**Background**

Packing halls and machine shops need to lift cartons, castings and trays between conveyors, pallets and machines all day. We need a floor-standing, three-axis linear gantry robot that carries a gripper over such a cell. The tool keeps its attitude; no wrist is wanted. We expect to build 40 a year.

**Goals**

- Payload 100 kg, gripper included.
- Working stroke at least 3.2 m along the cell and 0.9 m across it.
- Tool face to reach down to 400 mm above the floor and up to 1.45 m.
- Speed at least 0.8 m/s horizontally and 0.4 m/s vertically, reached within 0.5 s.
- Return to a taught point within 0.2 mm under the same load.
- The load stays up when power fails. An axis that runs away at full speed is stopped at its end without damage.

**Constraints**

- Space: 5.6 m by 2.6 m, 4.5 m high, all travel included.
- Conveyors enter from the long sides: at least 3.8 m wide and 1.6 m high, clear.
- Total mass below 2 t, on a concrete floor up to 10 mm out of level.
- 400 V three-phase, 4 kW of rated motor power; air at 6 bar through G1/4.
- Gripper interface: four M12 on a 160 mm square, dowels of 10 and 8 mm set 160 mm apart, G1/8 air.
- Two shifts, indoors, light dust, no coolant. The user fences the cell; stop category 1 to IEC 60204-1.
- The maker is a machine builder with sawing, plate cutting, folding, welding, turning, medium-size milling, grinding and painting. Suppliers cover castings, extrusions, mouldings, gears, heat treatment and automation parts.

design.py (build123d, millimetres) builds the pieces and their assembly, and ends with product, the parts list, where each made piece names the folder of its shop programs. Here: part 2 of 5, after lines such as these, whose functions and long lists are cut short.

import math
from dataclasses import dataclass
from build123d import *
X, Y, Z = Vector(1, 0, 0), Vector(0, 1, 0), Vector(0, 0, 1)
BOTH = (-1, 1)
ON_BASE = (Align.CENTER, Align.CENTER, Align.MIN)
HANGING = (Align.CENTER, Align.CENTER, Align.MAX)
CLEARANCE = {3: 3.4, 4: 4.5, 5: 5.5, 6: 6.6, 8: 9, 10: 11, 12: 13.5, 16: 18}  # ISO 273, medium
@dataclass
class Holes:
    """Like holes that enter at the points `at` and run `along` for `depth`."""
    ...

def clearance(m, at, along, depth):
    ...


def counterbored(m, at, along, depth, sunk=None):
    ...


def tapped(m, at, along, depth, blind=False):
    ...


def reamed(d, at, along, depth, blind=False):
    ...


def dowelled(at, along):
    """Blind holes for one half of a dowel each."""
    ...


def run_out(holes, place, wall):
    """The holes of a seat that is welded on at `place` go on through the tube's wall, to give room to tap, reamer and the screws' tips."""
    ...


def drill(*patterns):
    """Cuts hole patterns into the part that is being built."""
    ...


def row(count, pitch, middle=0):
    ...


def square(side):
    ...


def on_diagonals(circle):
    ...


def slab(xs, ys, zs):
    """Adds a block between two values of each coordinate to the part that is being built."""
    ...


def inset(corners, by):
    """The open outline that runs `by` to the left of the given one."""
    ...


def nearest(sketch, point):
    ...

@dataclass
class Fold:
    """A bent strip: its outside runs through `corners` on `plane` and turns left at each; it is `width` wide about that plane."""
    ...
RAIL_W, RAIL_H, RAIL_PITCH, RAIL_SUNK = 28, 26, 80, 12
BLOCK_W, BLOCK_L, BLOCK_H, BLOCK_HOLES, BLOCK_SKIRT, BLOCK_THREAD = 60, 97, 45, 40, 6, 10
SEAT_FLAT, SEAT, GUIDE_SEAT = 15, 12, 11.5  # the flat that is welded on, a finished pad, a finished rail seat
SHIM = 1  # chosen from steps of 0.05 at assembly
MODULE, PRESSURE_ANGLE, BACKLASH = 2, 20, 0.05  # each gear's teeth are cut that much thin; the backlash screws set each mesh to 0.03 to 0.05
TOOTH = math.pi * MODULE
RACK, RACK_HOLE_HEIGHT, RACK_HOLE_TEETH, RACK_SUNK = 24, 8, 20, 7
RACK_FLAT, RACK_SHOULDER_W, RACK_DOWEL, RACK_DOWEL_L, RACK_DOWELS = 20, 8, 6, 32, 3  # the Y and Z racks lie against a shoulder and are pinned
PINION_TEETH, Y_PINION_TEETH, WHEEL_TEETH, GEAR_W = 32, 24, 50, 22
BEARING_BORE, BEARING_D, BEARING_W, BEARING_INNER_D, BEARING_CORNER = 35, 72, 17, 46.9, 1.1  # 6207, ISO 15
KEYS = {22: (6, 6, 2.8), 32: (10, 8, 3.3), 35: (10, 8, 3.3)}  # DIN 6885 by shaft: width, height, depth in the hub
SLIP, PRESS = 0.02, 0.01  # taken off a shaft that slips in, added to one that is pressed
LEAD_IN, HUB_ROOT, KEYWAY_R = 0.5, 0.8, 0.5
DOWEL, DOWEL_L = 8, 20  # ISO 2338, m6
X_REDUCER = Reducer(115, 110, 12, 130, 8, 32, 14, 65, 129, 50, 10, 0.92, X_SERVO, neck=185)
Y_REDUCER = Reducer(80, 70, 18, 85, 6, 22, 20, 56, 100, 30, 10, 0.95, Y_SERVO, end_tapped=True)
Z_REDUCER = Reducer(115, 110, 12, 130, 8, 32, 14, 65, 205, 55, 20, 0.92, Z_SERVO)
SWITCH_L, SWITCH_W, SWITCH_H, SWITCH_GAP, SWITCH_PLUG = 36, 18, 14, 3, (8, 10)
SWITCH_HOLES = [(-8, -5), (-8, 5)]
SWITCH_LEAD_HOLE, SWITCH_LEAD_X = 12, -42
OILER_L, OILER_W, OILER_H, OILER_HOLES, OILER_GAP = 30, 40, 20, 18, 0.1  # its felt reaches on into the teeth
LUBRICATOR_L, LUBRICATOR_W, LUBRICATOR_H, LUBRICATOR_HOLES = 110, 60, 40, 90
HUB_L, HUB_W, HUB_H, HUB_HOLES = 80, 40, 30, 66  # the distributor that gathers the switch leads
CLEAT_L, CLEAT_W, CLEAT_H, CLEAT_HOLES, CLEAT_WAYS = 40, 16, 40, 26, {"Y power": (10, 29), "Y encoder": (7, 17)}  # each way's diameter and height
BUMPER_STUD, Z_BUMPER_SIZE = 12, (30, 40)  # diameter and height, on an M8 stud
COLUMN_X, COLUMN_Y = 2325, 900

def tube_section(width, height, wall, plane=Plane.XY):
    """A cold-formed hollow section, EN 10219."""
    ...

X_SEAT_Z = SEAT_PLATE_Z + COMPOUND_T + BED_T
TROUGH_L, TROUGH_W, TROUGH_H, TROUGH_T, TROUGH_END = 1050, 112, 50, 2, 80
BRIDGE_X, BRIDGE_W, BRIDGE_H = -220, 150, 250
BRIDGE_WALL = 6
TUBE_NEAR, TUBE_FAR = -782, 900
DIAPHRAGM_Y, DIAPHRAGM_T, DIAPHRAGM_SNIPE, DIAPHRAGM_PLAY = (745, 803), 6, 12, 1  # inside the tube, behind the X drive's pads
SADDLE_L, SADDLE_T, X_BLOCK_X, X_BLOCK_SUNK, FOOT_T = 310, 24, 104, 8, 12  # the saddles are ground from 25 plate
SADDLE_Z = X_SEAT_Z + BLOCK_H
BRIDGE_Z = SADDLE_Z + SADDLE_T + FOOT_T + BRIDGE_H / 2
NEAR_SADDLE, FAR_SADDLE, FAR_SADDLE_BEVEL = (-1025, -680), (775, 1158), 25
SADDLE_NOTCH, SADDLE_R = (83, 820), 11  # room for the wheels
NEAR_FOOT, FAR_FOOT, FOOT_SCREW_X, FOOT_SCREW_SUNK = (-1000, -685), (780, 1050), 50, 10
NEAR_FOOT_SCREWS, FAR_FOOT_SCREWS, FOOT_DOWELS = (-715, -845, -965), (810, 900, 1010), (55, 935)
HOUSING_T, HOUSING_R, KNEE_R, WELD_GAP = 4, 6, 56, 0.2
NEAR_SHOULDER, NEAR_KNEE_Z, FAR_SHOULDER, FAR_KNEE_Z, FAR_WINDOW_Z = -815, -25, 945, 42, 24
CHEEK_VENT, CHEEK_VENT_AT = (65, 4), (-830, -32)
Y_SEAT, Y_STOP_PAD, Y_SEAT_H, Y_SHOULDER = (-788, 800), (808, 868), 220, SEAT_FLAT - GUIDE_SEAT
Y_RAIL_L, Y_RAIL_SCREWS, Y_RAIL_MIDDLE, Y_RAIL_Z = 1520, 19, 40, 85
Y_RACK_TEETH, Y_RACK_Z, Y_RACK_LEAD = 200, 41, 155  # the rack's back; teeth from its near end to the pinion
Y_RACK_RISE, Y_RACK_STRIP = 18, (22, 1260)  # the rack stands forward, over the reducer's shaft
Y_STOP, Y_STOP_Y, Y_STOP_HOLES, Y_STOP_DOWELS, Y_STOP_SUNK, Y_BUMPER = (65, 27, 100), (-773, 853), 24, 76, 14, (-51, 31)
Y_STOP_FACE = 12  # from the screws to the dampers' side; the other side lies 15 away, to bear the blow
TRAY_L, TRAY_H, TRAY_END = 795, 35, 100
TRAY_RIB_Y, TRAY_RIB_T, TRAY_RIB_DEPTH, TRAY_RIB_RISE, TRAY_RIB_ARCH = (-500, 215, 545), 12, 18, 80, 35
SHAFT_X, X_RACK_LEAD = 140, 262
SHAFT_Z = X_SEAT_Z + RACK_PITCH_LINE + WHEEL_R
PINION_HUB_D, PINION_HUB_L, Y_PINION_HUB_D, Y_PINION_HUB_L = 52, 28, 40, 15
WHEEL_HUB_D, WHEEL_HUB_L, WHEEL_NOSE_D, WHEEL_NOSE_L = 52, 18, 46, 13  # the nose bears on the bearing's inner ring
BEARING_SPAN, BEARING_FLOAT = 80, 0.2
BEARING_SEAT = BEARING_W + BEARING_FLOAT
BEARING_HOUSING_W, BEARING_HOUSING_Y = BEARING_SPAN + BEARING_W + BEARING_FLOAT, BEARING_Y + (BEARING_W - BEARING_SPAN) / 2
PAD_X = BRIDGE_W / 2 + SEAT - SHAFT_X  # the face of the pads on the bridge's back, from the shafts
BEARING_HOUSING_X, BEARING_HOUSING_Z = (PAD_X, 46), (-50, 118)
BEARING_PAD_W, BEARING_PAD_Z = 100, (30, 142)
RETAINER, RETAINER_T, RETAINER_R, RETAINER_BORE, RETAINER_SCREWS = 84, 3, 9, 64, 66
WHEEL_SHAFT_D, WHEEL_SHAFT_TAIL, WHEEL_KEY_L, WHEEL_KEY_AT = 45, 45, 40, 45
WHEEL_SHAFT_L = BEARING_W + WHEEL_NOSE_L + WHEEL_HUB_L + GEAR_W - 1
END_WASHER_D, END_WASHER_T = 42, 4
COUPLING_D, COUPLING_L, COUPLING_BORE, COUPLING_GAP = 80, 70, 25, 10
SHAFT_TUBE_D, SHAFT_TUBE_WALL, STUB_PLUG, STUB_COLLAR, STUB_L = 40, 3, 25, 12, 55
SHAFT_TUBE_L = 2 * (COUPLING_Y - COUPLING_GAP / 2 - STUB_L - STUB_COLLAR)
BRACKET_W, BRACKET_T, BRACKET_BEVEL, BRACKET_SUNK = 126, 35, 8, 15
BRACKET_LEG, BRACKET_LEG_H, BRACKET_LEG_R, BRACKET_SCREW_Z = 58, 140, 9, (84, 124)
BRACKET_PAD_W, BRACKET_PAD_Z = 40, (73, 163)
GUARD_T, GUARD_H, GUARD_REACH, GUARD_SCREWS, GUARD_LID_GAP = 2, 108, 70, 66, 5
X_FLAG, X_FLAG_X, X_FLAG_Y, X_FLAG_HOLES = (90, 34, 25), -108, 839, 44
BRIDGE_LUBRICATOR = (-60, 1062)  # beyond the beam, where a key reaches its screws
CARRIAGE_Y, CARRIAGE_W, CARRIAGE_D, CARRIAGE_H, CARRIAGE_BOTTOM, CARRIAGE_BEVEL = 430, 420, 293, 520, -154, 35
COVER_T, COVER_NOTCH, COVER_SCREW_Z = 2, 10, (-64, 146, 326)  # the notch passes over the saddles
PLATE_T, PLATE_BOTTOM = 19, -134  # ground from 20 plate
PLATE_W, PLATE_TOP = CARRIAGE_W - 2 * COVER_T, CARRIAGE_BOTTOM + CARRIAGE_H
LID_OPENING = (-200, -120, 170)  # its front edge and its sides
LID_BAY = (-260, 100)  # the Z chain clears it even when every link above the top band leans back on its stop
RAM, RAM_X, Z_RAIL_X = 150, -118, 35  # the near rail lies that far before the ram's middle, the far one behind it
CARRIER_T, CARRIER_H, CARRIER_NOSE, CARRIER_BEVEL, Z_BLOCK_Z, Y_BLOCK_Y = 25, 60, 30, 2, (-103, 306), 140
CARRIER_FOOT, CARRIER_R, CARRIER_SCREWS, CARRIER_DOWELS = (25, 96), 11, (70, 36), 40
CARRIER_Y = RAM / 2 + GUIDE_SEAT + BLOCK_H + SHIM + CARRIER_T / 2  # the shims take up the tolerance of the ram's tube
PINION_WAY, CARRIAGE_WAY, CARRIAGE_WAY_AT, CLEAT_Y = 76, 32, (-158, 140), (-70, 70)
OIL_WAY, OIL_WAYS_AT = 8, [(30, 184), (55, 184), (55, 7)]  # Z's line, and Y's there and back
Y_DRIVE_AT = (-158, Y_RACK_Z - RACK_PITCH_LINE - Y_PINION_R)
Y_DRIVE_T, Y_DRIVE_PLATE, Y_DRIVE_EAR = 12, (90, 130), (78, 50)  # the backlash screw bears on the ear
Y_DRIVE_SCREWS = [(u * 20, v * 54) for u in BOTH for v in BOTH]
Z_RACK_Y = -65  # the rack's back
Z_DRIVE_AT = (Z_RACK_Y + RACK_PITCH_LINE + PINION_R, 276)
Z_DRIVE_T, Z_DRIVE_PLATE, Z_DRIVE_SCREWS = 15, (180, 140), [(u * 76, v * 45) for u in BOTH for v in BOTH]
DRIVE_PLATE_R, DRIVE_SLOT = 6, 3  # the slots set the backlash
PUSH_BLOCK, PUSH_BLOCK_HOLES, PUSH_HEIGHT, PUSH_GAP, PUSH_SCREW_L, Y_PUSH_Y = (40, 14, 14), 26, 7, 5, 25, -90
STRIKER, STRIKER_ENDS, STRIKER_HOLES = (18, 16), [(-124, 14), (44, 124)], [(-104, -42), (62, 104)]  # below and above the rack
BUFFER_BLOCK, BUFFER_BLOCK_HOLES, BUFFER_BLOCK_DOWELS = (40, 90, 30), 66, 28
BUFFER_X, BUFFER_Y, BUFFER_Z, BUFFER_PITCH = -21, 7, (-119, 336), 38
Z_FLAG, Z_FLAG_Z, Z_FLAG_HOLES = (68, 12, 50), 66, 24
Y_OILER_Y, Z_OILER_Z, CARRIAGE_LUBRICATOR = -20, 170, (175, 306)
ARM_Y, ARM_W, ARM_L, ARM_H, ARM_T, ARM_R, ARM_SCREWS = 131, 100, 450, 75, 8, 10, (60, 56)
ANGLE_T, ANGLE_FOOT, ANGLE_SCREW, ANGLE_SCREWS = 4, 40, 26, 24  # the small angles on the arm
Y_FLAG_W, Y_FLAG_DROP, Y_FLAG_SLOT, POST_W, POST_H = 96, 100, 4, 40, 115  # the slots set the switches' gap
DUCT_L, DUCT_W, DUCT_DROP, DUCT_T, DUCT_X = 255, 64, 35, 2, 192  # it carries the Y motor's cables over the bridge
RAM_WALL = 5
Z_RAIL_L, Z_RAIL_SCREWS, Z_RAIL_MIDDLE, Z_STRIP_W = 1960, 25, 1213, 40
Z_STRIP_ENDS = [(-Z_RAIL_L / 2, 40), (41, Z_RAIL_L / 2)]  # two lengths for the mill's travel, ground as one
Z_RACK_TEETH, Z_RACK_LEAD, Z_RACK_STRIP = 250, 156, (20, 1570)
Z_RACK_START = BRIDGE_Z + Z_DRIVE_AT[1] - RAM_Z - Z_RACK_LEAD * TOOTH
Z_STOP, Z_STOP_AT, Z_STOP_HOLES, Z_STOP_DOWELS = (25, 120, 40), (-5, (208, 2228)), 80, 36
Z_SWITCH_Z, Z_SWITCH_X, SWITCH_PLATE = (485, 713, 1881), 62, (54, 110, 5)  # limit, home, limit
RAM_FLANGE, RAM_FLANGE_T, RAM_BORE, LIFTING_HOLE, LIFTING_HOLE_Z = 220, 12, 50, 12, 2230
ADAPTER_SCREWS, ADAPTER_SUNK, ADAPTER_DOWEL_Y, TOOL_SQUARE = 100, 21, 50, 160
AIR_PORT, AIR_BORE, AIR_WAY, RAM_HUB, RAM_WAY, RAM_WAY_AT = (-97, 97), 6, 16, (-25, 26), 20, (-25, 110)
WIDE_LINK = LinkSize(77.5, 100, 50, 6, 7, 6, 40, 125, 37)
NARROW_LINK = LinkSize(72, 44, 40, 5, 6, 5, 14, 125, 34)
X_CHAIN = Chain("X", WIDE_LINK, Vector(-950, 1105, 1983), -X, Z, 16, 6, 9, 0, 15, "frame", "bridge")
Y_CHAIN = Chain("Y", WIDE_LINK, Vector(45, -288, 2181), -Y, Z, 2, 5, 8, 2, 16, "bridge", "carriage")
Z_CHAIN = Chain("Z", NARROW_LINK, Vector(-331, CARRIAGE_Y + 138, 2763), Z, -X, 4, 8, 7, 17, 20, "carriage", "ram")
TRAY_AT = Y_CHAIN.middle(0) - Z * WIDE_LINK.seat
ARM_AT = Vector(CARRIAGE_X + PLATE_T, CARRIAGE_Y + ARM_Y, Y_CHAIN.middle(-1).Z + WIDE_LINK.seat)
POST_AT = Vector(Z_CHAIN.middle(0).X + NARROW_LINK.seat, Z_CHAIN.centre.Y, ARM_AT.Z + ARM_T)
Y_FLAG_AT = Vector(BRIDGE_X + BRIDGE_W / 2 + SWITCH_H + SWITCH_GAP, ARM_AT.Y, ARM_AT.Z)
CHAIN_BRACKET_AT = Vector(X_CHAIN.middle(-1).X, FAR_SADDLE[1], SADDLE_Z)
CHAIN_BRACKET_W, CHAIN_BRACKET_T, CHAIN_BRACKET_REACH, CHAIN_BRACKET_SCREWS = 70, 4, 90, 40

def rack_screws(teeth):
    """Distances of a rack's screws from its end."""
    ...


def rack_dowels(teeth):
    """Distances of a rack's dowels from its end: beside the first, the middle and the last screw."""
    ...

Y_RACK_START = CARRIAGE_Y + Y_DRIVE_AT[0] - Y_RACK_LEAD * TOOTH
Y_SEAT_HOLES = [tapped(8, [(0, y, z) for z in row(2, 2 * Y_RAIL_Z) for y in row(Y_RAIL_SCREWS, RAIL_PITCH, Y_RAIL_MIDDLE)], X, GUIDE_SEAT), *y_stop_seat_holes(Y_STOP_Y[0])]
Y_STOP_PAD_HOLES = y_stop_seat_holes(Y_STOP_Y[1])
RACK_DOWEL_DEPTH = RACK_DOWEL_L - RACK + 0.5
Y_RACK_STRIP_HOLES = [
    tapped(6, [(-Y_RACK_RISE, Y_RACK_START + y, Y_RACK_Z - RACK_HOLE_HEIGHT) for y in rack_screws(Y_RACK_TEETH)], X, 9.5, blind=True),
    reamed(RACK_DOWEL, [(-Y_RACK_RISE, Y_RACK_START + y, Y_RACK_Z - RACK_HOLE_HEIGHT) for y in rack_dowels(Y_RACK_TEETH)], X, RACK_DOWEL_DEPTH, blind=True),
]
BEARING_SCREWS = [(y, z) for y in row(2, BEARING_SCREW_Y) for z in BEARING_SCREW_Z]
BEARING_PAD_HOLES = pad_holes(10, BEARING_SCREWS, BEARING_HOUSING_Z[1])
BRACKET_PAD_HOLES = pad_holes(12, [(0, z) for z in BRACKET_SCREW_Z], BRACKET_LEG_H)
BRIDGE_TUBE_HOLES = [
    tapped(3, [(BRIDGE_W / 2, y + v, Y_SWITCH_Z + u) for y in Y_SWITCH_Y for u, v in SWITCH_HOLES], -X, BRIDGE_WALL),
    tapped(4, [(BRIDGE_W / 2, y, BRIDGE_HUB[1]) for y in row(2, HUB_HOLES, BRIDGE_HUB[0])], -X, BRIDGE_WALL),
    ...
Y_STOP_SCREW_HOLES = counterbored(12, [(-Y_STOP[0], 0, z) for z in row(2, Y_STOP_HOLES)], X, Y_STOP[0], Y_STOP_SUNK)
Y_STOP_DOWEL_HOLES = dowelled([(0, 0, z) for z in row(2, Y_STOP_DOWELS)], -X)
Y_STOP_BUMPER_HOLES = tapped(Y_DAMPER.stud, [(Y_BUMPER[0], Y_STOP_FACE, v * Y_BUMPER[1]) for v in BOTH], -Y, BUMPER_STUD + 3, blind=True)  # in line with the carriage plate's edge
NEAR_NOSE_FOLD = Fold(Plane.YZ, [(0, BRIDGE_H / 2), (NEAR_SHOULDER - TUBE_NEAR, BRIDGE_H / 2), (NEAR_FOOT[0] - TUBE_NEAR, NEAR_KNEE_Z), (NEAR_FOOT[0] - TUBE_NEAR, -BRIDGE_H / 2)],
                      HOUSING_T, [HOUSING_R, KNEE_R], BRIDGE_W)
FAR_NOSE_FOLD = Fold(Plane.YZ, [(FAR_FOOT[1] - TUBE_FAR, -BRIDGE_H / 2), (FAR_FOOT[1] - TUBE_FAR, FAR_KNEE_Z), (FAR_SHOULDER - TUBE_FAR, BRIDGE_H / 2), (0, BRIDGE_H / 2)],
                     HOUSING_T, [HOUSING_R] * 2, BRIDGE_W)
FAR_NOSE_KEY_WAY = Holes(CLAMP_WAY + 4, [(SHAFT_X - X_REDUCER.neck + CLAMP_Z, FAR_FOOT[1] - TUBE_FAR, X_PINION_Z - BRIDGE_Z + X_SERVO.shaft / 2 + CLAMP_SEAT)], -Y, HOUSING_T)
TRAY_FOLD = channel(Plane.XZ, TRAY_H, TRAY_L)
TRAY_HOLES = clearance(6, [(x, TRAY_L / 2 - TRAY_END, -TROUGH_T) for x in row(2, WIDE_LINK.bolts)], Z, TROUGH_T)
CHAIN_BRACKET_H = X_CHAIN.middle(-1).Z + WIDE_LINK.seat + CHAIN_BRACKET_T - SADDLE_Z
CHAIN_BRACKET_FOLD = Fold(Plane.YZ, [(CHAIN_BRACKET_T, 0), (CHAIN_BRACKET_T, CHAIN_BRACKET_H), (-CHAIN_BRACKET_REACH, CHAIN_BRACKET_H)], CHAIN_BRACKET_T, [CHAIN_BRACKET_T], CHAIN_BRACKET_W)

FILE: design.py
CHAIN_BRACKET_FOOT_HOLES = clearance(6, [(x, CHAIN_BRACKET_T, SADDLE_T / 2) for x in row(2, CHAIN_BRACKET_SCREWS)], -Y, CHAIN_BRACKET_T)
CHAIN_BRACKET_TOP_HOLES = clearance(6, [(0, y, CHAIN_BRACKET_H) for y in row(2, WIDE_LINK.bolts, X_CHAIN.centre.Y - FAR_SADDLE[1])], -Z, CHAIN_BRACKET_T)


def foot_holes(side):
    """Screw and dowel holes of a foot, about its rail."""
    screws = [(u * FOOT_SCREW_X, y - side * COLUMN_Y, 0) for y in (FAR_FOOT_SCREWS if side > 0 else NEAR_FOOT_SCREWS) for u in BOTH]
    return [tapped(10, screws, Z, FOOT_T), reamed(DOWEL, [(u * FOOT_DOWELS[0], side * (FOOT_DOWELS[1] - COLUMN_Y), 0) for u in BOTH], Z, FOOT_T)]


def saddle_holes(side):
    screws, dowels = foot_holes(side)
    holes = {
        "blocks": counterbored(8, [(x + u, v, SADDLE_T) for x in row(2, 2 * X_BLOCK_X) for u, v in square(BLOCK_HOLES)], -Z, SADDLE_T, X_BLOCK_SUNK),
        "foot": counterbored(10, screws.at, Z, SADDLE_T, FOOT_SCREW_SUNK),
        "dowels": dowelled([(x, y, SADDLE_T) for x, y, _ in dowels.at], -Z),
        "flag": tapped(6, [(x, side * (X_FLAG_Y - COLUMN_Y), 0) for x in row(2, X_FLAG_HOLES, X_FLAG_X)], Z, 14, blind=True),
    }
    if side > 0:
        holes["lubricator"] = tapped(5, [(x, BRIDGE_LUBRICATOR[1] - COLUMN_Y, 0) for x in row(2, LUBRICATOR_HOLES, BRIDGE_LUBRICATOR[0])], Z, 12, blind=True)
        holes["chain"] = tapped(6, [(CHAIN_BRACKET_AT.X - BRIDGE_X + x, FAR_SADDLE[1] - COLUMN_Y, z) for x, _, z in CHAIN_BRACKET_FOOT_HOLES.at], -Y, 14, blind=True)
    return holes


def make_bridge_tube():
    with BuildPart() as tube:
        extrude(tube_section(BRIDGE_W, BRIDGE_H, BRIDGE_WALL, Plane.XZ.offset(-TUBE_FAR)), TUBE_FAR - TUBE_NEAR)
        drill(*BRIDGE_TUBE_HOLES)
    return tube.part


def make_bridge_diaphragm():
    """It carries the X drive's forces from the tube's back wall into the other three. Its open corners vent the tube."""
    with BuildPart() as plate:
        with BuildSketch(Plane.XZ) as outline:
            Rectangle(*[side - 2 * BRIDGE_WALL - DIAPHRAGM_PLAY for side in (BRIDGE_W, BRIDGE_H)])
            chamfer(outline.vertices(), DIAPHRAGM_SNIPE)
        extrude(amount=DIAPHRAGM_T / 2, both=True)
    return plate.part


def make_y_seat_plate():
    with BuildPart() as plate:
        slab((0, GUIDE_SEAT), Y_SEAT, row(2, Y_SEAT_H))
        slab((-Y_SHOULDER, 0), Y_SEAT, row(2, 2 * Y_RAIL_Z - RAIL_W))  # both rails lie against this band
        drill(*Y_SEAT_HOLES)
    return plate.part


def make_y_stop_pad():
    with BuildPart() as pad:
        slab((-Y_SHOULDER, GUIDE_SEAT), Y_STOP_PAD, row(2, Y_SEAT_H))
        drill(*Y_STOP_PAD_HOLES)
    return pad.part


def make_y_rack_strip():
    width, length = Y_RACK_STRIP
    ends = row(2, length, Y_RACK_START + Y_RACK_TEETH * TOOTH / 2)
    with BuildPart() as strip:
        slab((-Y_RACK_RISE, -Y_SHOULDER), ends, (Y_RACK_Z - width, Y_RACK_Z))
        slab((-Y_SHOULDER - RACK_FLAT, -Y_SHOULDER), ends, (Y_RACK_Z, Y_RACK_Z + RACK_SHOULDER_W))
        drill(*Y_RACK_STRIP_HOLES)
    return strip.part


def foot(side, ends):
    with BuildPart() as plate:
        with BuildSketch():
            with Locations((0, sum(ends) / 2 - side * COLUMN_Y)):
                Rectangle(BRIDGE_W - HOUSING_T, ends[1] - ends[0])  # the cheeks overhang it, for a corner weld
        extrude(amount=FOOT_T)
        drill(*foot_holes(side))
    return plate.part


def make_near_foot():
    return foot(-1, NEAR_FOOT)


def make_far_foot():
    return foot(1, FAR_FOOT)


def make_near_nose():
    with BuildPart() as nose:
        extrude(NEAR_NOSE_FOLD.section(), BRIDGE_W / 2, both=True)
    return nose.part


def make_far_nose():
    with BuildPart() as nose:
        extrude(FAR_NOSE_FOLD.section(), BRIDGE_W / 2, both=True)
        drill(FAR_NOSE_KEY_WAY)
    return nose.part


def cheek(fold, last_corner, window=None):
    """The side of an end housing, which lies inside its nose."""
    corners = inset(fold.corners, HOUSING_T + WELD_GAP)
    with BuildPart() as plate:
        with BuildSketch(Plane.YZ) as outline:
            Polygon(*corners, last_corner, align=None)
            for corner, radius in zip(corners[1:], fold.radii):
                fillet(nearest(outline, corner), radius)
            if window:
                with Locations((0, window)):
                    Rectangle(2 * BRIDGE_H, BRIDGE_H, align=(Align.CENTER, Align.MAX), mode=Mode.SUBTRACT)
        extrude(amount=HOUSING_T / 2, both=True)
    return plate.part


def make_near_cheek():
    with BuildPart() as plate:
        add(cheek(NEAR_NOSE_FOLD, (0, -BRIDGE_H / 2)))
        with BuildSketch(Plane.YZ):
            with Locations((CHEEK_VENT_AT[0] - TUBE_NEAR, CHEEK_VENT_AT[1])):
                SlotOverall(*CHEEK_VENT)
        extrude(amount=HOUSING_T, both=True, mode=Mode.SUBTRACT)
    return plate.part


def make_far_cheek():
    return cheek(FAR_NOSE_FOLD, (0, -BRIDGE_H / 2), window=FAR_WINDOW_Z)


def make_near_saddle():
    half, (notch_x, notch_y) = SADDLE_L / 2, SADDLE_NOTCH
    outer, inner, step = NEAR_SADDLE[0] + COLUMN_Y, NEAR_SADDLE[1] + COLUMN_Y, COLUMN_Y - notch_y
    with BuildPart() as saddle:
        with BuildSketch() as outline:
            Polygon((-half, outer), (half, outer), (half, step), (notch_x, step), (notch_x, inner), (-half, inner), align=None)
            fillet(outline.vertices(), SADDLE_R)
        extrude(amount=SADDLE_T)
        drill(*saddle_holes(-1).values())
    return saddle.part


def make_far_saddle():
    half, (notch_x, notch_y) = SADDLE_L / 2, SADDLE_NOTCH
    inner, outer, step = (y - COLUMN_Y for y in (*FAR_SADDLE, notch_y))
    with BuildPart() as saddle:
        with BuildSketch() as outline:
            Polygon((-half, inner), (notch_x, inner), (notch_x, step), (half, step), (half, outer), (-half + FAR_SADDLE_BEVEL, outer), (-half, outer - FAR_SADDLE_BEVEL), align=None)
            fillet(outline.vertices(), SADDLE_R)
        extrude(amount=SADDLE_T)
        drill(*saddle_holes(1).values())
    return saddle.part


def make_tray_rib():
    """It lies under and behind the bridge, arches over the cross-shaft and carries the tray."""
    tray, floor, shaft = TRAY_AT.X - BRIDGE_X, TRAY_AT.Z - TROUGH_T - BRIDGE_Z + BRIDGE_H / 2, SHAFT_Z - BRIDGE_Z + BRIDGE_H / 2
    back, depth, arch, side = BRIDGE_W / 2, TRAY_RIB_DEPTH, TRAY_RIB_ARCH, TROUGH_W / 2 + 1
    with BuildPart() as rib:
        with BuildSketch(Plane.XZ) as outline:
            Polygon((-back, 0), (-back, -depth), (SHAFT_X - arch, -depth), (SHAFT_X - arch, shaft + arch), (SHAFT_X + arch, shaft + arch), (SHAFT_X + arch, floor - 1.5 * depth),
                    (tray + side, floor - depth), (tray + side, floor), (tray - side, floor), (tray - side, TRAY_RIB_RISE / 2), (back + depth, TRAY_RIB_RISE),
                    (back, TRAY_RIB_RISE), (back, 0), align=None)
            fillet([nearest(outline, (x, shaft + arch)) for x in row(2, 2 * arch, SHAFT_X)], arch - 5)
        extrude(amount=TRAY_RIB_T / 2, both=True)
    return rib.part


def make_tray():
    with BuildPart() as tray:
        extrude(TRAY_FOLD.section(), TRAY_L / 2, both=True)
        drill(TRAY_HOLES)
    return tray.part


def make_x_chain_bracket():
    with BuildPart() as bracket:
        extrude(CHAIN_BRACKET_FOLD.section(), CHAIN_BRACKET_W / 2, both=True)
        drill(CHAIN_BRACKET_FOOT_HOLES, CHAIN_BRACKET_TOP_HOLES)
    return bracket.part


def make_y_stop():
    with BuildPart() as stop:
        slab((-Y_STOP[0], 0), (Y_STOP_FACE - Y_STOP[1], Y_STOP_FACE), row(2, Y_STOP[2]))
        drill(Y_STOP_SCREW_HOLES, Y_STOP_DOWEL_HOLES, Y_STOP_BUMPER_HOLES)
    return stop.part


X_FLAG_SCREW_HOLES = counterbored(6, [(x, 0, -X_FLAG[2]) for x in row(2, X_FLAG_HOLES)], Z, X_FLAG[2])
X_OILER_Z = X_SEAT_Z + RACK + OILER_GAP + OILER_H / 2 - SADDLE_Z
X_FLAG_OILER_HOLES = tapped(5, [(x, -X_FLAG[1] / 2, X_OILER_Z) for x in row(2, OILER_HOLES)], Y, 12, blind=True)


def make_x_flag():
    """It hangs under a saddle, works the X switches and carries the rack's oiler."""
    with BuildPart() as flag:
        Box(*X_FLAG, align=HANGING)
        drill(X_FLAG_SCREW_HOLES, X_FLAG_OILER_HOLES)
    return flag.part


# ---------------------------------------------------------------- Gears and the X drive

# The holes in housings and bracket are wide. On the machine each wheel is set to its rack, then the pinion to its wheel, all from behind and above.
BEARING_HOUSING_SCREW_HOLES = Holes(12, [(BEARING_HOUSING_X[1], y, z) for y, z in BEARING_SCREWS], -X, BEARING_HOUSING_X[1] - PAD_X)
BRACKET_LEG_HOLES = Holes(15, [(PAD_X + BRACKET_LEG, -BRACKET_T / 2, z) for z in BRACKET_SCREW_Z], -X, BRACKET_LEG)
RETAINER_HOLES = clearance(5, [(u, v, RETAINER_T) for u, v in square(RETAINER_SCREWS)], -Z, RETAINER_T)
BEARING_HOUSING_RETAINER_HOLES = [tapped(5, [(u, side * BEARING_HOUSING_W / 2, v) for u, v in square(RETAINER_SCREWS)], Y * -side, 15, blind=True) for side in BOTH]
BRACKET_REDUCER_HOLES = counterbored(X_REDUCER.bolt, [(u, -BRACKET_T, v) for u, v in on_diagonals(X_REDUCER.circle)], Y, BRACKET_T, BRACKET_SUNK)
BRACKET_GUARD_HOLES = tapped(5, [(BRACKET_W / 2, -BRACKET_T / 2, z) for z in row(2, GUARD_SCREWS)], -X, 8, blind=True)
BRACKET_KEY_WAY = Holes(9, [(6, -X_REDUCER.shoulder - PINION_HUB_L / 2, -BRACKET_W / 2)], Z, 12)  # for the pinion's set screw
GUARD_FRONT = BRIDGE_W / 2 - SHAFT_X + 3
GUARD_FOLD = Fold(Plane.XY, [(GUARD_FRONT, -GUARD_REACH), (BRACKET_W / 2 + GUARD_T, -GUARD_REACH), (BRACKET_W / 2 + GUARD_T, 0)], GUARD_T, [GUARD_T], GUARD_H)
GUARD_HOLES = clearance(5, [(x + GUARD_T, y, z) for x, y, z in BRACKET_GUARD_HOLES.at], -X, GUARD_T)
WHEEL_SHAFT_END_HOLE = tapped(8, [(0, 0, WHEEL_SHAFT_L)], -Z, 18, blind=True)


def gear_outline(teeth):
    """Involute teeth, one of them on +X."""
    pitch_r, alpha = MODULE * teeth / 2, math.radians(PRESSURE_ANGLE)
    base_r, root_r, tip_r = pitch_r * math.cos(alpha), pitch_r - 1.25 * MODULE, pitch_r + MODULE
    start_r = max(base_r, pitch_r - MODULE)

    def half_angle(r):
        roll = math.acos(base_r / r)
        return (TOOTH - 2 * BACKLASH) / 4 / pitch_r + math.tan(alpha) - alpha - math.tan(roll) + roll

    def polar(r, angle):
        return r * math.cos(angle), r * math.sin(angle)

    gap, foot_angle = math.pi / teeth, half_angle(start_r) + 0.1 * MODULE / root_r
    with BuildLine(mode=Mode.PRIVATE) as tooth:
        for side in BOTH:
            Line(polar(root_r, side * foot_angle), polar(start_r, side * half_angle(start_r)))
            ThreePointArc(*[polar(r, side * half_angle(r)) for r in (start_r, pitch_r, tip_r)])
        ThreePointArc(*[polar(tip_r, side * half_angle(tip_r)) for side in (-1, 0, 1)])
        ThreePointArc(*[polar(root_r, angle) for angle in (foot_angle, gap, 2 * gap - foot_angle)])
    with BuildSketch() as outline:
        make_face([edge.rotate(Axis.Z, 360 * k / teeth) for k in range(teeth) for edge in tooth.edges()])
    return outline.sketch


def rims(part, diameter):
    return part.edges().filter_by(GeomType.CIRCLE).filter_by(lambda edge: edge.is_closed and abs(2 * edge.radius - diameter) < 0.01)


def gear(teeth, bore, hubs, *holes):
    """Teeth from z = 0, then the hubs as (diameter, length), with a keyway toward +X."""
    width, _, depth = KEYS[bore]
    with BuildPart() as wheel:
        extrude(gear_outline(teeth), GEAR_W)
        top = GEAR_W
        for diameter, length in hubs:
            with BuildSketch(Plane.XY.offset(top)):
                Circle(diameter / 2)
            extrude(amount=length)
            fillet(rims(wheel, diameter).sort_by(Axis.Z)[0], HUB_ROOT)
            top += length
        Hole(bore / 2)
        chamfer(rims(wheel, bore), LEAD_IN)
        with BuildSketch() as keyway:
            Rectangle(bore / 2 + depth, width, align=(Align.MIN, Align.CENTER))
            fillet(keyway.vertices().group_by(Axis.X)[-1], KEYWAY_R)
        extrude(amount=top, mode=Mode.SUBTRACT)
        drill(*holes)
    return wheel.part


def key_top(shaft):
    return shaft / 2 + KEYS[shaft][2] - 0.3


PINION_SET_SCREW = tapped(6, [(PINION_HUB_D / 2, 0, GEAR_W + PINION_HUB_L / 2)], -X, PINION_HUB_D / 2 - key_top(X_REDUCER.shaft))


def make_pinion():
    return gear(PINION_TEETH, X_REDUCER.shaft, [(PINION_HUB_D, PINION_HUB_L)], PINION_SET_SCREW)


def make_y_pinion():
    """The shaft runs on under its teeth, and an end screw draws it against the shaft's shoulder."""
    return gear(Y_PINION_TEETH, Y_REDUCER.shaft, [(Y_PINION_HUB_D, Y_PINION_HUB_L)])


def make_x_wheel():
    return gear(WHEEL_TEETH, BEARING_BORE, [(WHEEL_HUB_D, WHEEL_HUB_L), (WHEEL_NOSE_D, WHEEL_NOSE_L)])


def stepped(steps, start):
    """Half the section of a shaft along Z, from (diameter, length) steps, with a lead-in at each end."""
    points, z = [(0, start)], start
    for diameter, length in steps:
        points += [(diameter / 2, z), (diameter / 2, z + length)]
        z += length
    with BuildSketch(Plane.XZ) as section:
        Polygon(*points, (0, z), align=None)
        chamfer([nearest(section, points[1]), nearest(section, points[-1])], 2 * LEAD_IN)
    return section.sketch


JOURNAL = (BEARING_BORE + PRESS, BEARING_W)  # ground to k5
WHEEL_SHAFT_STEPS = [(COUPLING_BORE - SLIP, WHEEL_SHAFT_TAIL), JOURNAL, (WHEEL_SHAFT_D, BEARING_SPAN - BEARING_W), JOURNAL, (BEARING_BORE - SLIP, WHEEL_SHAFT_L - BEARING_W)]
STUB_STEPS = [(SHAFT_TUBE_D - 2 * SHAFT_TUBE_WALL - 2 * WELD_GAP, STUB_PLUG), (SHAFT_TUBE_D, STUB_COLLAR), (COUPLING_BORE - SLIP, STUB_L)]
WHEEL_KEY_FLOOR = key_top(BEARING_BORE) - KEYS[BEARING_BORE][1]


def make_wheel_shaft():
    with BuildPart() as shaft:
        revolve(stepped(WHEEL_SHAFT_STEPS, -WHEEL_SHAFT_TAIL - BEARING_SPAN), Axis.Z)
        fillet([rims(shaft, COUPLING_BORE - SLIP).sort_by(Axis.Z)[-1], *rims(shaft, JOURNAL[0]).sort_by(Axis.Z)[1:3]], HUB_ROOT)
        chamfer(rims(shaft, JOURNAL[0]).sort_by(Axis.Z)[0], LEAD_IN)
        with BuildSketch(Plane.YZ.offset(WHEEL_KEY_FLOOR)):
            with Locations((0, WHEEL_KEY_AT)):
                SlotOverall(WHEEL_KEY_L, KEYS[BEARING_BORE][0], rotation=90)
        extrude(amount=BEARING_BORE / 2, mode=Mode.SUBTRACT)
        drill(WHEEL_SHAFT_END_HOLE)
    return shaft.part


def make_shaft_stub():
    with BuildPart() as stub:
        revolve(stepped(STUB_STEPS, -STUB_PLUG), Axis.Z)
    return stub.part


def make_shaft_tube():
    with BuildPart() as tube:
        with BuildSketch():
            Circle(SHAFT_TUBE_D / 2)
            Circle(SHAFT_TUBE_D / 2 - SHAFT_TUBE_WALL, mode=Mode.SUBTRACT)
        extrude(amount=SHAFT_TUBE_L / 2, both=True)
        drill(SHAFT_TUBE_VENT)
    return tube.part


SHAFT_TUBE_VENT = Holes(4, [(SHAFT_TUBE_D / 2, 0, 0)], -X, SHAFT_TUBE_WALL + 1)
END_WASHER_HOLE = clearance(8, [(0, 0, END_WASHER_T)], -Z, END_WASHER_T)


def make_end_washer():
    with BuildPart() as washer:
        Cylinder(END_WASHER_D / 2, END_WASHER_T, align=ON_BASE)
        drill(END_WASHER_HOLE)
    return washer.part


def make_bearing_housing():
    """It carries both bearings of a wheel's shaft, each against a shoulder."""
    with BuildPart() as housing:
        slab(BEARING_HOUSING_X, row(2, BEARING_HOUSING_W), BEARING_HOUSING_Z)
        with Locations(*[Plane(Y * side * BEARING_HOUSING_W / 2, z_dir=Y * side) for side in BOTH]):
            CounterBoreHole(RETAINER_BORE / 2, BEARING_D / 2, BEARING_SEAT)
        mouths = rims(housing, BEARING_D).sort_by(Axis.Y)
        chamfer([mouths[0], mouths[-1]], LEAD_IN)
        drill(BEARING_HOUSING_SCREW_HOLES, *BEARING_HOUSING_RETAINER_HOLES)
    return housing.part


def make_bearing_retainer():
    with BuildPart() as ring:
        with BuildSketch():
            RectangleRounded(RETAINER, RETAINER, RETAINER_R)
            Circle(RETAINER_BORE / 2, mode=Mode.SUBTRACT)
        extrude(amount=RETAINER_T)
        drill(RETAINER_HOLES)
    return ring.part


def drive_pad(width, heights, holes):
    with BuildPart() as pad:
        slab((PAD_X - SEAT, PAD_X), row(2, width), heights)
        drill(*holes)
    return pad.part


def make_bearing_pad():
    return drive_pad(BEARING_PAD_W, BEARING_PAD_Z, BEARING_PAD_HOLES)


def make_bracket_pad():
    return drive_pad(BRACKET_PAD_W, BRACKET_PAD_Z, BRACKET_PAD_HOLES)


def make_reducer_bracket():
    """It hangs by its leg on the bridge's back."""
    half, back = BRACKET_W / 2, PAD_X + BRACKET_LEG
    with BuildPart() as bracket:
        with BuildSketch(Plane.XZ) as outline:
            Polygon((-half, -half), (half, -half), (half, half), (back, half), (back, BRACKET_LEG_H), (PAD_X, BRACKET_LEG_H), (PAD_X, half), (-half, -PAD_X), align=None)
            chamfer([nearest(outline, corner) for corner in ((-half, -half), (half, -half), (half, half))], BRACKET_BEVEL)
            fillet([nearest(outline, (x, half)) for x in (PAD_X, back)], BRACKET_LEG_R)
            Circle(X_REDUCER.pilot / 2, mode=Mode.SUBTRACT)
        extrude(amount=BRACKET_T)
        chamfer(rims(bracket, X_REDUCER.pilot).sort_by(Axis.Y)[-1], LEAD_IN)
        drill(BRACKET_REDUCER_HOLES, BRACKET_LEG_HOLES, BRACKET_GUARD_HOLES, BRACKET_KEY_WAY)
    return bracket.part


def make_gear_guard():
    """With its lid, the bracket and the bridge's back it shuts in the nip of pinion and wheel."""
    with BuildPart() as guard:
        extrude(GUARD_FOLD.section(), GUARD_H / 2, both=True)
        drill(GUARD_HOLES)
    return guard.part


def make_gear_guard_lid():
    (front, inner), (back, _), _ = inset(GUARD_FOLD.corners, GUARD_T + WELD_GAP)
    with BuildPart() as lid:
        with BuildSketch() as outline:
            Polygon((front, inner), (back, inner), (back, -BRACKET_T - GUARD_LID_GAP), (front, -BRACKET_T - GUARD_LID_GAP), align=None)
            fillet(nearest(outline, (back, inner)), GUARD_T)
        extrude(amount=-GUARD_T)
    return lid.part


# ---------------------------------------------------------------- Carriage pieces

Y_PUSH_AT = (Y_PUSH_Y, Y_DRIVE_AT[1] - Y_DRIVE_EAR[1] / 2 - PUSH_GAP - PUSH_BLOCK[1] / 2)
Z_PUSH_AT = (Z_DRIVE_AT[0] + Z_DRIVE_PLATE[0] / 2 + PUSH_GAP + PUSH_BLOCK[1] / 2, Z_DRIVE_AT[1])
Y_OILER_Z = Y_RACK_Z - RACK - OILER_GAP - OILER_H / 2
Z_OILER_Y = Z_RACK_Y + RACK + OILER_GAP + OILER_H / 2
Z_FLAG_Y = -RAM / 2 - SWITCH_PLATE[2] - SWITCH_H - SWITCH_GAP - Z_FLAG[1] / 2
STRIKER_Y = (CARRIAGE_W - STRIKER[1]) / 2
Y_BLOCK_PLACES = [(u * Y_BLOCK_Y, v * Y_RAIL_Z) for v in BOTH for u in BOTH]
CARRIER_PLACES = [(u * CARRIER_Y, z) for u in BOTH for z in Z_BLOCK_Z]
CARRIER_SCREW_HOLES = clearance(10, [(-CARRIER_FOOT[0], y, z) for y in row(2, CARRIER_SCREWS[0]) for z in row(2, CARRIER_SCREWS[1])], X, CARRIER_FOOT[0])
CARRIER_DOWEL_HOLES = dowelled([(0, 0, z) for z in row(2, CARRIER_DOWELS)], -X)
PLATE_HOLES = {
    "blocks": counterbored(8, [(0, y + u, z + v) for y, z in Y_BLOCK_PLACES for u, v in square(BLOCK_HOLES)], X, PLATE_T, 8),
    "carriers": tapped(10, [(0, y + u, z + v) for y, z in CARRIER_PLACES for _, u, v in CARRIER_SCREW_HOLES.at], X, PLATE_T),
    "dowels": dowelled([(0, y, z) for y, middle in CARRIER_PLACES for z in row(2, CARRIER_DOWELS, middle)] + [(0, y, z) for z in BUFFER_Z for y in row(2, BUFFER_BLOCK_DOWELS, BUFFER_Y)], X),
    "buffers": counterbored(10, [(PLATE_T, y, z) for z in BUFFER_Z for y in row(2, BUFFER_BLOCK_HOLES, BUFFER_Y)], -X, PLATE_T),
    "flag": counterbored(5, [(PLATE_T, Z_FLAG_Y, z) for z in row(2, Z_FLAG_HOLES, Z_FLAG_Z)], -X, PLATE_T),
    "Y oiler": counterbored(5, [(0, y, Y_OILER_Z) for y in row(2, OILER_HOLES, Y_OILER_Y)], X, PLATE_T),
    "Z oiler": counterbored(5, [(PLATE_T, Z_OILER_Y, z) for z in row(2, OILER_HOLES, Z_OILER_Z)], -X, PLATE_T),
    "M10": tapped(10, [(PLATE_T, Z_DRIVE_AT[0] + u, Z_DRIVE_AT[1] + v) for u, v in Z_DRIVE_SCREWS], -X, PLATE_T),
    "M8": tapped(8, [(PLATE_T, Y_DRIVE_AT[0] + u, Y_DRIVE_AT[1] + v) for u, v in Y_DRIVE_SCREWS]
                 + [(PLATE_T, y, ARM_AT.Z - BRIDGE_Z + ARM_SCREWS[1]) for y in row(2, ARM_SCREWS[0], ARM_Y)], -X, PLATE_T),
    "M6": tapped(6, [(PLATE_T, u * STRIKER_Y, z) for u in BOTH for pair in STRIKER_HOLES for z in pair], -X, PLATE_T),
    "cleats": tapped(5, [(PLATE_T, y, z) for y in CLEAT_Y for z in row(2, CLEAT_HOLES, CARRIAGE_WAY_AT[1])], -X, PLATE_T),
    "M5": tapped(5, [(PLATE_T, y, Y_PUSH_AT[1]) for y in row(2, PUSH_BLOCK_HOLES, Y_PUSH_AT[0])] + [(PLATE_T, Z_PUSH_AT[0], z) for z in row(2, PUSH_BLOCK_HOLES, Z_PUSH_AT[1])]
                 + [(PLATE_T, CARRIAGE_LUBRICATOR[0], z) for z in row(2, LUBRICATOR_HOLES, CARRIAGE_LUBRICATOR[1])], -X, PLATE_T),
    "oil lines": Holes(OIL_WAY, [(PLATE_T, y, z) for y, z in OIL_WAYS_AT], -X, PLATE_T),
    "near edge": tapped(5, [(PLATE_T / 2, -PLATE_W / 2, z) for z in COVER_SCREW_Z], Y, 10, blind=True),
    "far edge": tapped(5, [(PLATE_T / 2, PLATE_W / 2, z) for z in COVER_SCREW_Z], -Y, 10, blind=True),
}
PLATE_WAYS = [(Y_DRIVE_AT, PINION_WAY), (Z_DRIVE_AT, PINION_WAY), (CARRIAGE_WAY_AT, CARRIAGE_WAY)]
COVER_FRONT = PLATE_T - CARRIAGE_D

COVER_FOLD = Fold(Plane.XY, [(PLATE_T, CARRIAGE_W / 2), (COVER_FRONT + CARRIAGE_BEVEL, CARRIAGE_W / 2), (COVER_FRONT, CARRIAGE_W / 2 - CARRIAGE_BEVEL),
                             (COVER_FRONT, CARRIAGE_BEVEL - CARRIAGE_W / 2), (COVER_FRONT + CARRIAGE_BEVEL, -CARRIAGE_W / 2), (PLATE_T, -CARRIAGE_W / 2)], COVER_T, [COVER_T] * 4, CARRIAGE_H)
COVER_MIDDLE = CARRIAGE_BOTTOM + CARRIAGE_H / 2
COVER_HOLES = [clearance(5, [(PLATE_T / 2, side * CARRIAGE_W / 2, z - COVER_MIDDLE) for z in COVER_SCREW_Z], Y * -side, COVER_T) for side in BOTH]
Y_DRIVE_HOLES = counterbored(Y_REDUCER.bolt, [(0, u, v) for u, v in on_diagonals(Y_REDUCER.circle)], -X, Y_DRIVE_T)
Z_DRIVE_HOLES = counterbored(Z_REDUCER.bolt, [(0, u, v) for u, v in on_diagonals(Z_REDUCER.circle)], X, Z_DRIVE_T)
PUSH_BLOCK_SCREW_HOLES = clearance(5, [(x, 0, PUSH_BLOCK[2]) for x in row(2, PUSH_BLOCK_HOLES)], -Z, PUSH_BLOCK[2])
PUSH_BLOCK_THREAD = tapped(6, [(0, -PUSH_BLOCK[1] / 2, PUSH_HEIGHT)], Y, PUSH_BLOCK[1])
STRIKER_SCREW_HOLES = [counterbored(6, [(STRIKER[0], 0, z) for z in pair], -X, STRIKER[0]) for pair in STRIKER_HOLES]
BUFFER_BLOCK_FOOT_HOLES = [tapped(10, [(0, y, 0) for y in row(2, BUFFER_BLOCK_HOLES)], -X, 20, blind=True), dowelled([(0, y, 0) for y in row(2, BUFFER_BLOCK_DOWELS)], -X)]
BUFFER_BLOCK_STUD_HOLES = tapped(8, [(BUFFER_X, y, BUFFER_BLOCK[2] / 2) for y in row(2, BUFFER_PITCH)], -Z, BUMPER_STUD + 3, blind=True)
Z_FLAG_THREADS = tapped(5, [(0, 0, z) for z in row(2, Z_FLAG_HOLES)], -X, 13, blind=True)
ARM_FOLD = Fold(Plane.XZ, [(0, ARM_H), (0, 0), (ARM_L, 0)], ARM_T, [ARM_R], ARM_W)
ARM_FOOT_HOLES = clearance(8, [(ARM_T, y, ARM_SCREWS[1]) for y in row(2, ARM_SCREWS[0])], -X, ARM_T)
ARM_CHAIN_HOLES = clearance(6, [(x - ARM_AT.X, Y_CHAIN.middle(-1).Y - ARM_AT.Y, ARM_T) for x in row(2, WIDE_LINK.bolts, Y_CHAIN.centre.X)], -Z, ARM_T)
ARM_THREADS = tapped(5, [(at.X + ANGLE_SCREW - ARM_AT.X, y - ARM_AT.Y, ARM_T) for at in (POST_AT, Y_FLAG_AT) for y in row(2, ANGLE_SCREWS, at.Y)], -Z, ARM_T)
DUCT_FOLD = Fold(Plane.YZ, [(0, ARM_T / 2), (0, -DUCT_DROP), (DUCT_W, -DUCT_DROP), (DUCT_W, ARM_T / 2)], DUCT_T, [DUCT_T] * 2, DUCT_L)
POST_FOLD = Fold(Plane.XZ, [(0, POST_H), (0, 0), (ANGLE_FOOT, 0)], ANGLE_T, [ANGLE_T], POST_W)
POST_FOOT_HOLES = clearance(5, [(ANGLE_SCREW, y, ANGLE_T) for y in row(2, ANGLE_SCREWS)], -Z, ANGLE_T)
POST_CHAIN_HOLES = clearance(5, [(ANGLE_T, y, Z_CHAIN.middle(0).Z - POST_AT.Z) for y in row(2, NARROW_LINK.bolts)], -X, ANGLE_T)
Y_FLAG_FOLD = Fold(Plane.XZ, [(ANGLE_FOOT, 0), (0, 0), (0, -Y_FLAG_DROP)], ANGLE_T, [ANGLE_T], Y_FLAG_W)
Y_FLAG_HOLES = clearance(5, [(ANGLE_SCREW, y, -ANGLE_T) for y in row(2, ANGLE_SCREWS)], Z, ANGLE_T)


def make_carriage_plate():
    with BuildPart() as plate:
        with BuildSketch(Plane.YZ):
            with Locations((0, PLATE_BOTTOM)):
                Rectangle(PLATE_W, PLATE_TOP - PLATE_BOTTOM, align=(Align.CENTER, Align.MIN))
            for centre, diameter in PLATE_WAYS:
                with Locations(centre):
                    Circle(diameter / 2, mode=Mode.SUBTRACT)
        extrude(amount=PLATE_T)
        drill(*PLATE_HOLES.values())
    return plate.part


def carrier_holes(side):
    """For the Z block. The near carriers reach further than the far ones."""
    return counterbored(8, [(RAM_X + side * Z_RAIL_X + u, side * CARRIER_T / 2, v) for u, v in square(BLOCK_HOLES)], Y * -side, CARRIER_T, 10)


def carrier(side):
    """A tee, whose foot and block face are milled square in one pass."""
    with BuildPart() as tee:
        with BuildSketch() as outline:
            Rectangle(CARRIER_NOSE - RAM_X - side * Z_RAIL_X, CARRIER_T, align=(Align.MAX, Align.CENTER))
            Rectangle(*CARRIER_FOOT, align=(Align.MAX, Align.CENTER))
            fillet([nearest(outline, (-CARRIER_FOOT[0], y)) for y in row(2, CARRIER_T)], CARRIER_R)
            chamfer(outline.vertices().group_by(Axis.X)[0], CARRIER_BEVEL)
        extrude(amount=CARRIER_H / 2, both=True)
        drill(carrier_holes(side), CARRIER_SCREW_HOLES, CARRIER_DOWEL_HOLES)
    return tee.part


def make_near_carrier():
    return carrier(-1)


def make_far_carrier():
    return carrier(1)


BLOCK_SHIM_HOLES = clearance(8, [(u, v, SHIM) for u, v in square(BLOCK_HOLES)], -Z, SHIM)


def make_block_shim():
    with BuildPart() as shim:
        Box(BLOCK_W, BLOCK_W, SHIM, align=ON_BASE)
        drill(BLOCK_SHIM_HOLES)
    return shim.part


def make_y_drive_plate():
    with BuildPart() as plate:
        with BuildSketch(Plane.YZ) as outline:
            Rectangle(*Y_DRIVE_PLATE)
            Rectangle(*Y_DRIVE_EAR, align=(Align.MIN, Align.CENTER))
            fillet(outline.vertices(), DRIVE_PLATE_R + 1)
            Circle(Y_REDUCER.pilot / 2, mode=Mode.SUBTRACT)
            with Locations(*Y_DRIVE_SCREWS):
                SlotCenterToCenter(DRIVE_SLOT, CLEARANCE[8], rotation=90, mode=Mode.SUBTRACT)
        extrude(amount=-Y_DRIVE_T)
        chamfer(rims(plate, Y_REDUCER.pilot).sort_by(Axis.X)[0], LEAD_IN)
        drill(Y_DRIVE_HOLES)
    return plate.part


def make_z_drive_plate():
    with BuildPart() as plate:
        with BuildSketch(Plane.YZ):
            RectangleRounded(*Z_DRIVE_PLATE, DRIVE_PLATE_R)
            Circle(Z_REDUCER.pilot / 2, mode=Mode.SUBTRACT)
            with Locations(*Z_DRIVE_SCREWS):
                SlotCenterToCenter(DRIVE_SLOT, CLEARANCE[10], mode=Mode.SUBTRACT)
        extrude(amount=Z_DRIVE_T)
        chamfer(rims(plate, Z_REDUCER.pilot).sort_by(Axis.X)[-1], LEAD_IN)
        drill(Z_DRIVE_HOLES)
    return plate.part


def make_push_block():
    with BuildPart() as block:
        Box(*PUSH_BLOCK, align=ON_BASE)
        drill(PUSH_BLOCK_SCREW_HOLES, PUSH_BLOCK_THREAD)
    return block.part


def striker(k):
    """It only widens the plate's edge, which takes the dampers' blow."""
    with BuildPart() as bar:
        slab((0, STRIKER[0]), row(2, STRIKER[1]), STRIKER_ENDS[k])
        drill(STRIKER_SCREW_HOLES[k])
    return bar.part


def make_striker():
    return striker(0)


def make_upper_striker():
    return striker(1)


def make_buffer_block():
    with BuildPart() as block:
        Box(*BUFFER_BLOCK, align=(Align.MAX, Align.CENTER, Align.CENTER))
        drill(*BUFFER_BLOCK_FOOT_HOLES, BUFFER_BLOCK_STUD_HOLES)
    return block.part


def make_z_flag():
    with BuildPart() as flag:
        Box(*Z_FLAG, align=(Align.MAX, Align.CENTER, Align.CENTER))
        drill(Z_FLAG_THREADS)
    return flag.part


def make_carriage_cover():
    with BuildPart() as cover:
        extrude(COVER_FOLD.section(), CARRIAGE_H / 2, both=True)
        with BuildSketch(Plane.XZ):
            with Locations((-COVER_NOTCH, PLATE_BOTTOM - COVER_MIDDLE)):
                Rectangle(PLATE_T + COVER_NOTCH, PLATE_BOTTOM - CARRIAGE_BOTTOM, align=(Align.MIN, Align.MAX))
        extrude(amount=CARRIAGE_W, both=True, mode=Mode.SUBTRACT)
        drill(*COVER_HOLES)
    return cover.part


def make_carriage_lid():
    corners, (front, near, far), (bay_front, bay_side) = inset(COVER_FOLD.corners, COVER_T + WELD_GAP), LID_OPENING, LID_BAY
    opening = [(front, near), (front, bay_side), (bay_front, bay_side), (bay_front, far)]
    with BuildPart() as lid:
        with BuildSketch() as outline:
            Polygon((-COVER_NOTCH, far), (-COVER_NOTCH, corners[0][1]), *corners[1:-1], (-COVER_NOTCH, corners[-1][1]), (-COVER_NOTCH, near), *opening, align=None)
            fillet([nearest(outline, corner) for corner in opening], 2 * COVER_T)
        extrude(amount=COVER_T)
    return lid.part


def make_chain_arm():
    with BuildPart() as arm:
        extrude(ARM_FOLD.section(), ARM_W / 2, both=True)
        drill(ARM_FOOT_HOLES, ARM_CHAIN_HOLES, ARM_THREADS)
    return arm.part


def make_cable_duct():
    with BuildPart() as duct:
        extrude(DUCT_FOLD.section(), DUCT_L / 2, both=True)
    return duct.part


def make_z_chain_post():
    with BuildPart() as post:
        extrude(POST_FOLD.section(), POST_FOLD.width / 2, both=True)
        drill(POST_FOOT_HOLES, POST_CHAIN_HOLES)
    return post.part


def make_y_flag():
    with BuildPart() as flag:
        extrude(Y_FLAG_FOLD.section(), Y_FLAG_W / 2, both=True)
        with BuildSketch():
            with Locations(*[(x, y) for x, y, _ in Y_FLAG_HOLES.at]):
                SlotCenterToCenter(Y_FLAG_SLOT, Y_FLAG_HOLES.d)
        extrude(amount=-ANGLE_T, mode=Mode.SUBTRACT)
    return flag.part


# ---------------------------------------------------------------- Ram pieces

SWITCH_PLATE_X = Z_SWITCH_X + SWITCH_W / 2 + 2 - SWITCH_PLATE[0] / 2
Z_LEAD_X = Z_SWITCH_X - 8  # the lead holes keep clear of the tube's corner
RAM_TUBE_HOLES = [
    Holes(LIFTING_HOLE, [(0, -RAM / 2, LIFTING_HOLE_Z)], Y, RAM_WALL),
    Holes(LIFTING_HOLE, [(0, RAM / 2, LIFTING_HOLE_Z)], -Y, RAM_WALL),
    Holes(SWITCH_LEAD_HOLE, [(Z_LEAD_X, -RAM / 2, z + SWITCH_LEAD_X) for z in Z_SWITCH_Z], Y, RAM_WALL),
    Holes(RAM_WAY, [(RAM / 2, *RAM_WAY_AT)], -X, RAM_WALL),
    tapped(4, [(RAM / 2, y, RAM_HUB[1]) for y in row(2, HUB_HOLES, RAM_HUB[0])], -X, RAM_WALL),
]
Z_STRIP_HOLES = [tapped(8, [(0, 0, z) for z in row(Z_RAIL_SCREWS, RAIL_PITCH) if low < z < high], Y, GUIDE_SEAT) for low, high in Z_STRIP_ENDS]
Z_RACK_STRIP_HOLES = tapped(6, [(GUIDE_SEAT, RACK_HOLE_HEIGHT, z - Z_RACK_TEETH * TOOTH / 2) for z in rack_screws(Z_RACK_TEETH)], -X, GUIDE_SEAT)
Z_RACK_DOWEL_HOLES = reamed(RACK_DOWEL, [(GUIDE_SEAT, RACK_HOLE_HEIGHT, Z_RACK_TEETH * TOOTH / 2 - z) for z in rack_dowels(Z_RACK_TEETH)], -X, RACK_DOWEL_DEPTH, blind=True)
Z_STOP_PAD_HOLES = [tapped(10, [(SEAT, y, 0) for y in row(2, Z_STOP_HOLES)], -X, SEAT), reamed(DOWEL, [(SEAT, y, 0) for y in row(2, Z_STOP_DOWELS)], -X, SEAT)]
Z_RAIL_STRIPS = [Pos(v * Z_RAIL_X, v * (RAM / 2 + GUIDE_SEAT), Z_RAIL_MIDDLE) * Rot(Z=90 + 90 * v) for v in BOTH]
Z_RACK_SEAT = Pos(RAM / 2, Z_RACK_Y, Z_RACK_START + Z_RACK_TEETH * TOOTH / 2)
Z_STOP_PADS = [Pos(RAM / 2, Z_STOP_AT[0], z) for z in Z_STOP_AT[1]]
RAM_RUN_OUTS = [run_out(holes, place, RAM_WALL) for patterns, places in ((Z_STRIP_HOLES, Z_RAIL_STRIPS), ([Z_RACK_STRIP_HOLES], [Z_RACK_SEAT]), (Z_STOP_PAD_HOLES, Z_STOP_PADS))
                for holes in patterns for place in places]
Z_STOP_SCREW_HOLES = counterbored(10, [(Z_STOP[0], y, 0) for y in row(2, Z_STOP_HOLES)], -X, Z_STOP[0])
Z_STOP_DOWEL_HOLES = dowelled([(0, y, 0) for y in row(2, Z_STOP_DOWELS)], X)
SWITCH_PLATE_THREADS = tapped(3, [(Z_SWITCH_X - SWITCH_PLATE_X + v, -SWITCH_PLATE[2], u) for u, v in SWITCH_HOLES], Y, SWITCH_PLATE[2])
SWITCH_PLATE_LEAD_HOLE = Holes(SWITCH_LEAD_HOLE, [(Z_LEAD_X - SWITCH_PLATE_X, -SWITCH_PLATE[2], SWITCH_LEAD_X)], Y, SWITCH_PLATE[2])
RAM_FLANGE_HOLES = [
    tapped(10, [(u, v, -RAM_FLANGE_T) for u, v in square(ADAPTER_SCREWS)], Z, RAM_FLANGE_T),
    Holes(AIR_WAY, [(*AIR_PORT, -RAM_FLANGE_T)], Z, RAM_FLANGE_T),
    reamed(DOWEL, [(0, v * ADAPTER_DOWEL_Y, -RAM_FLANGE_T) for v in BOTH], Z, RAM_FLANGE_T),
]
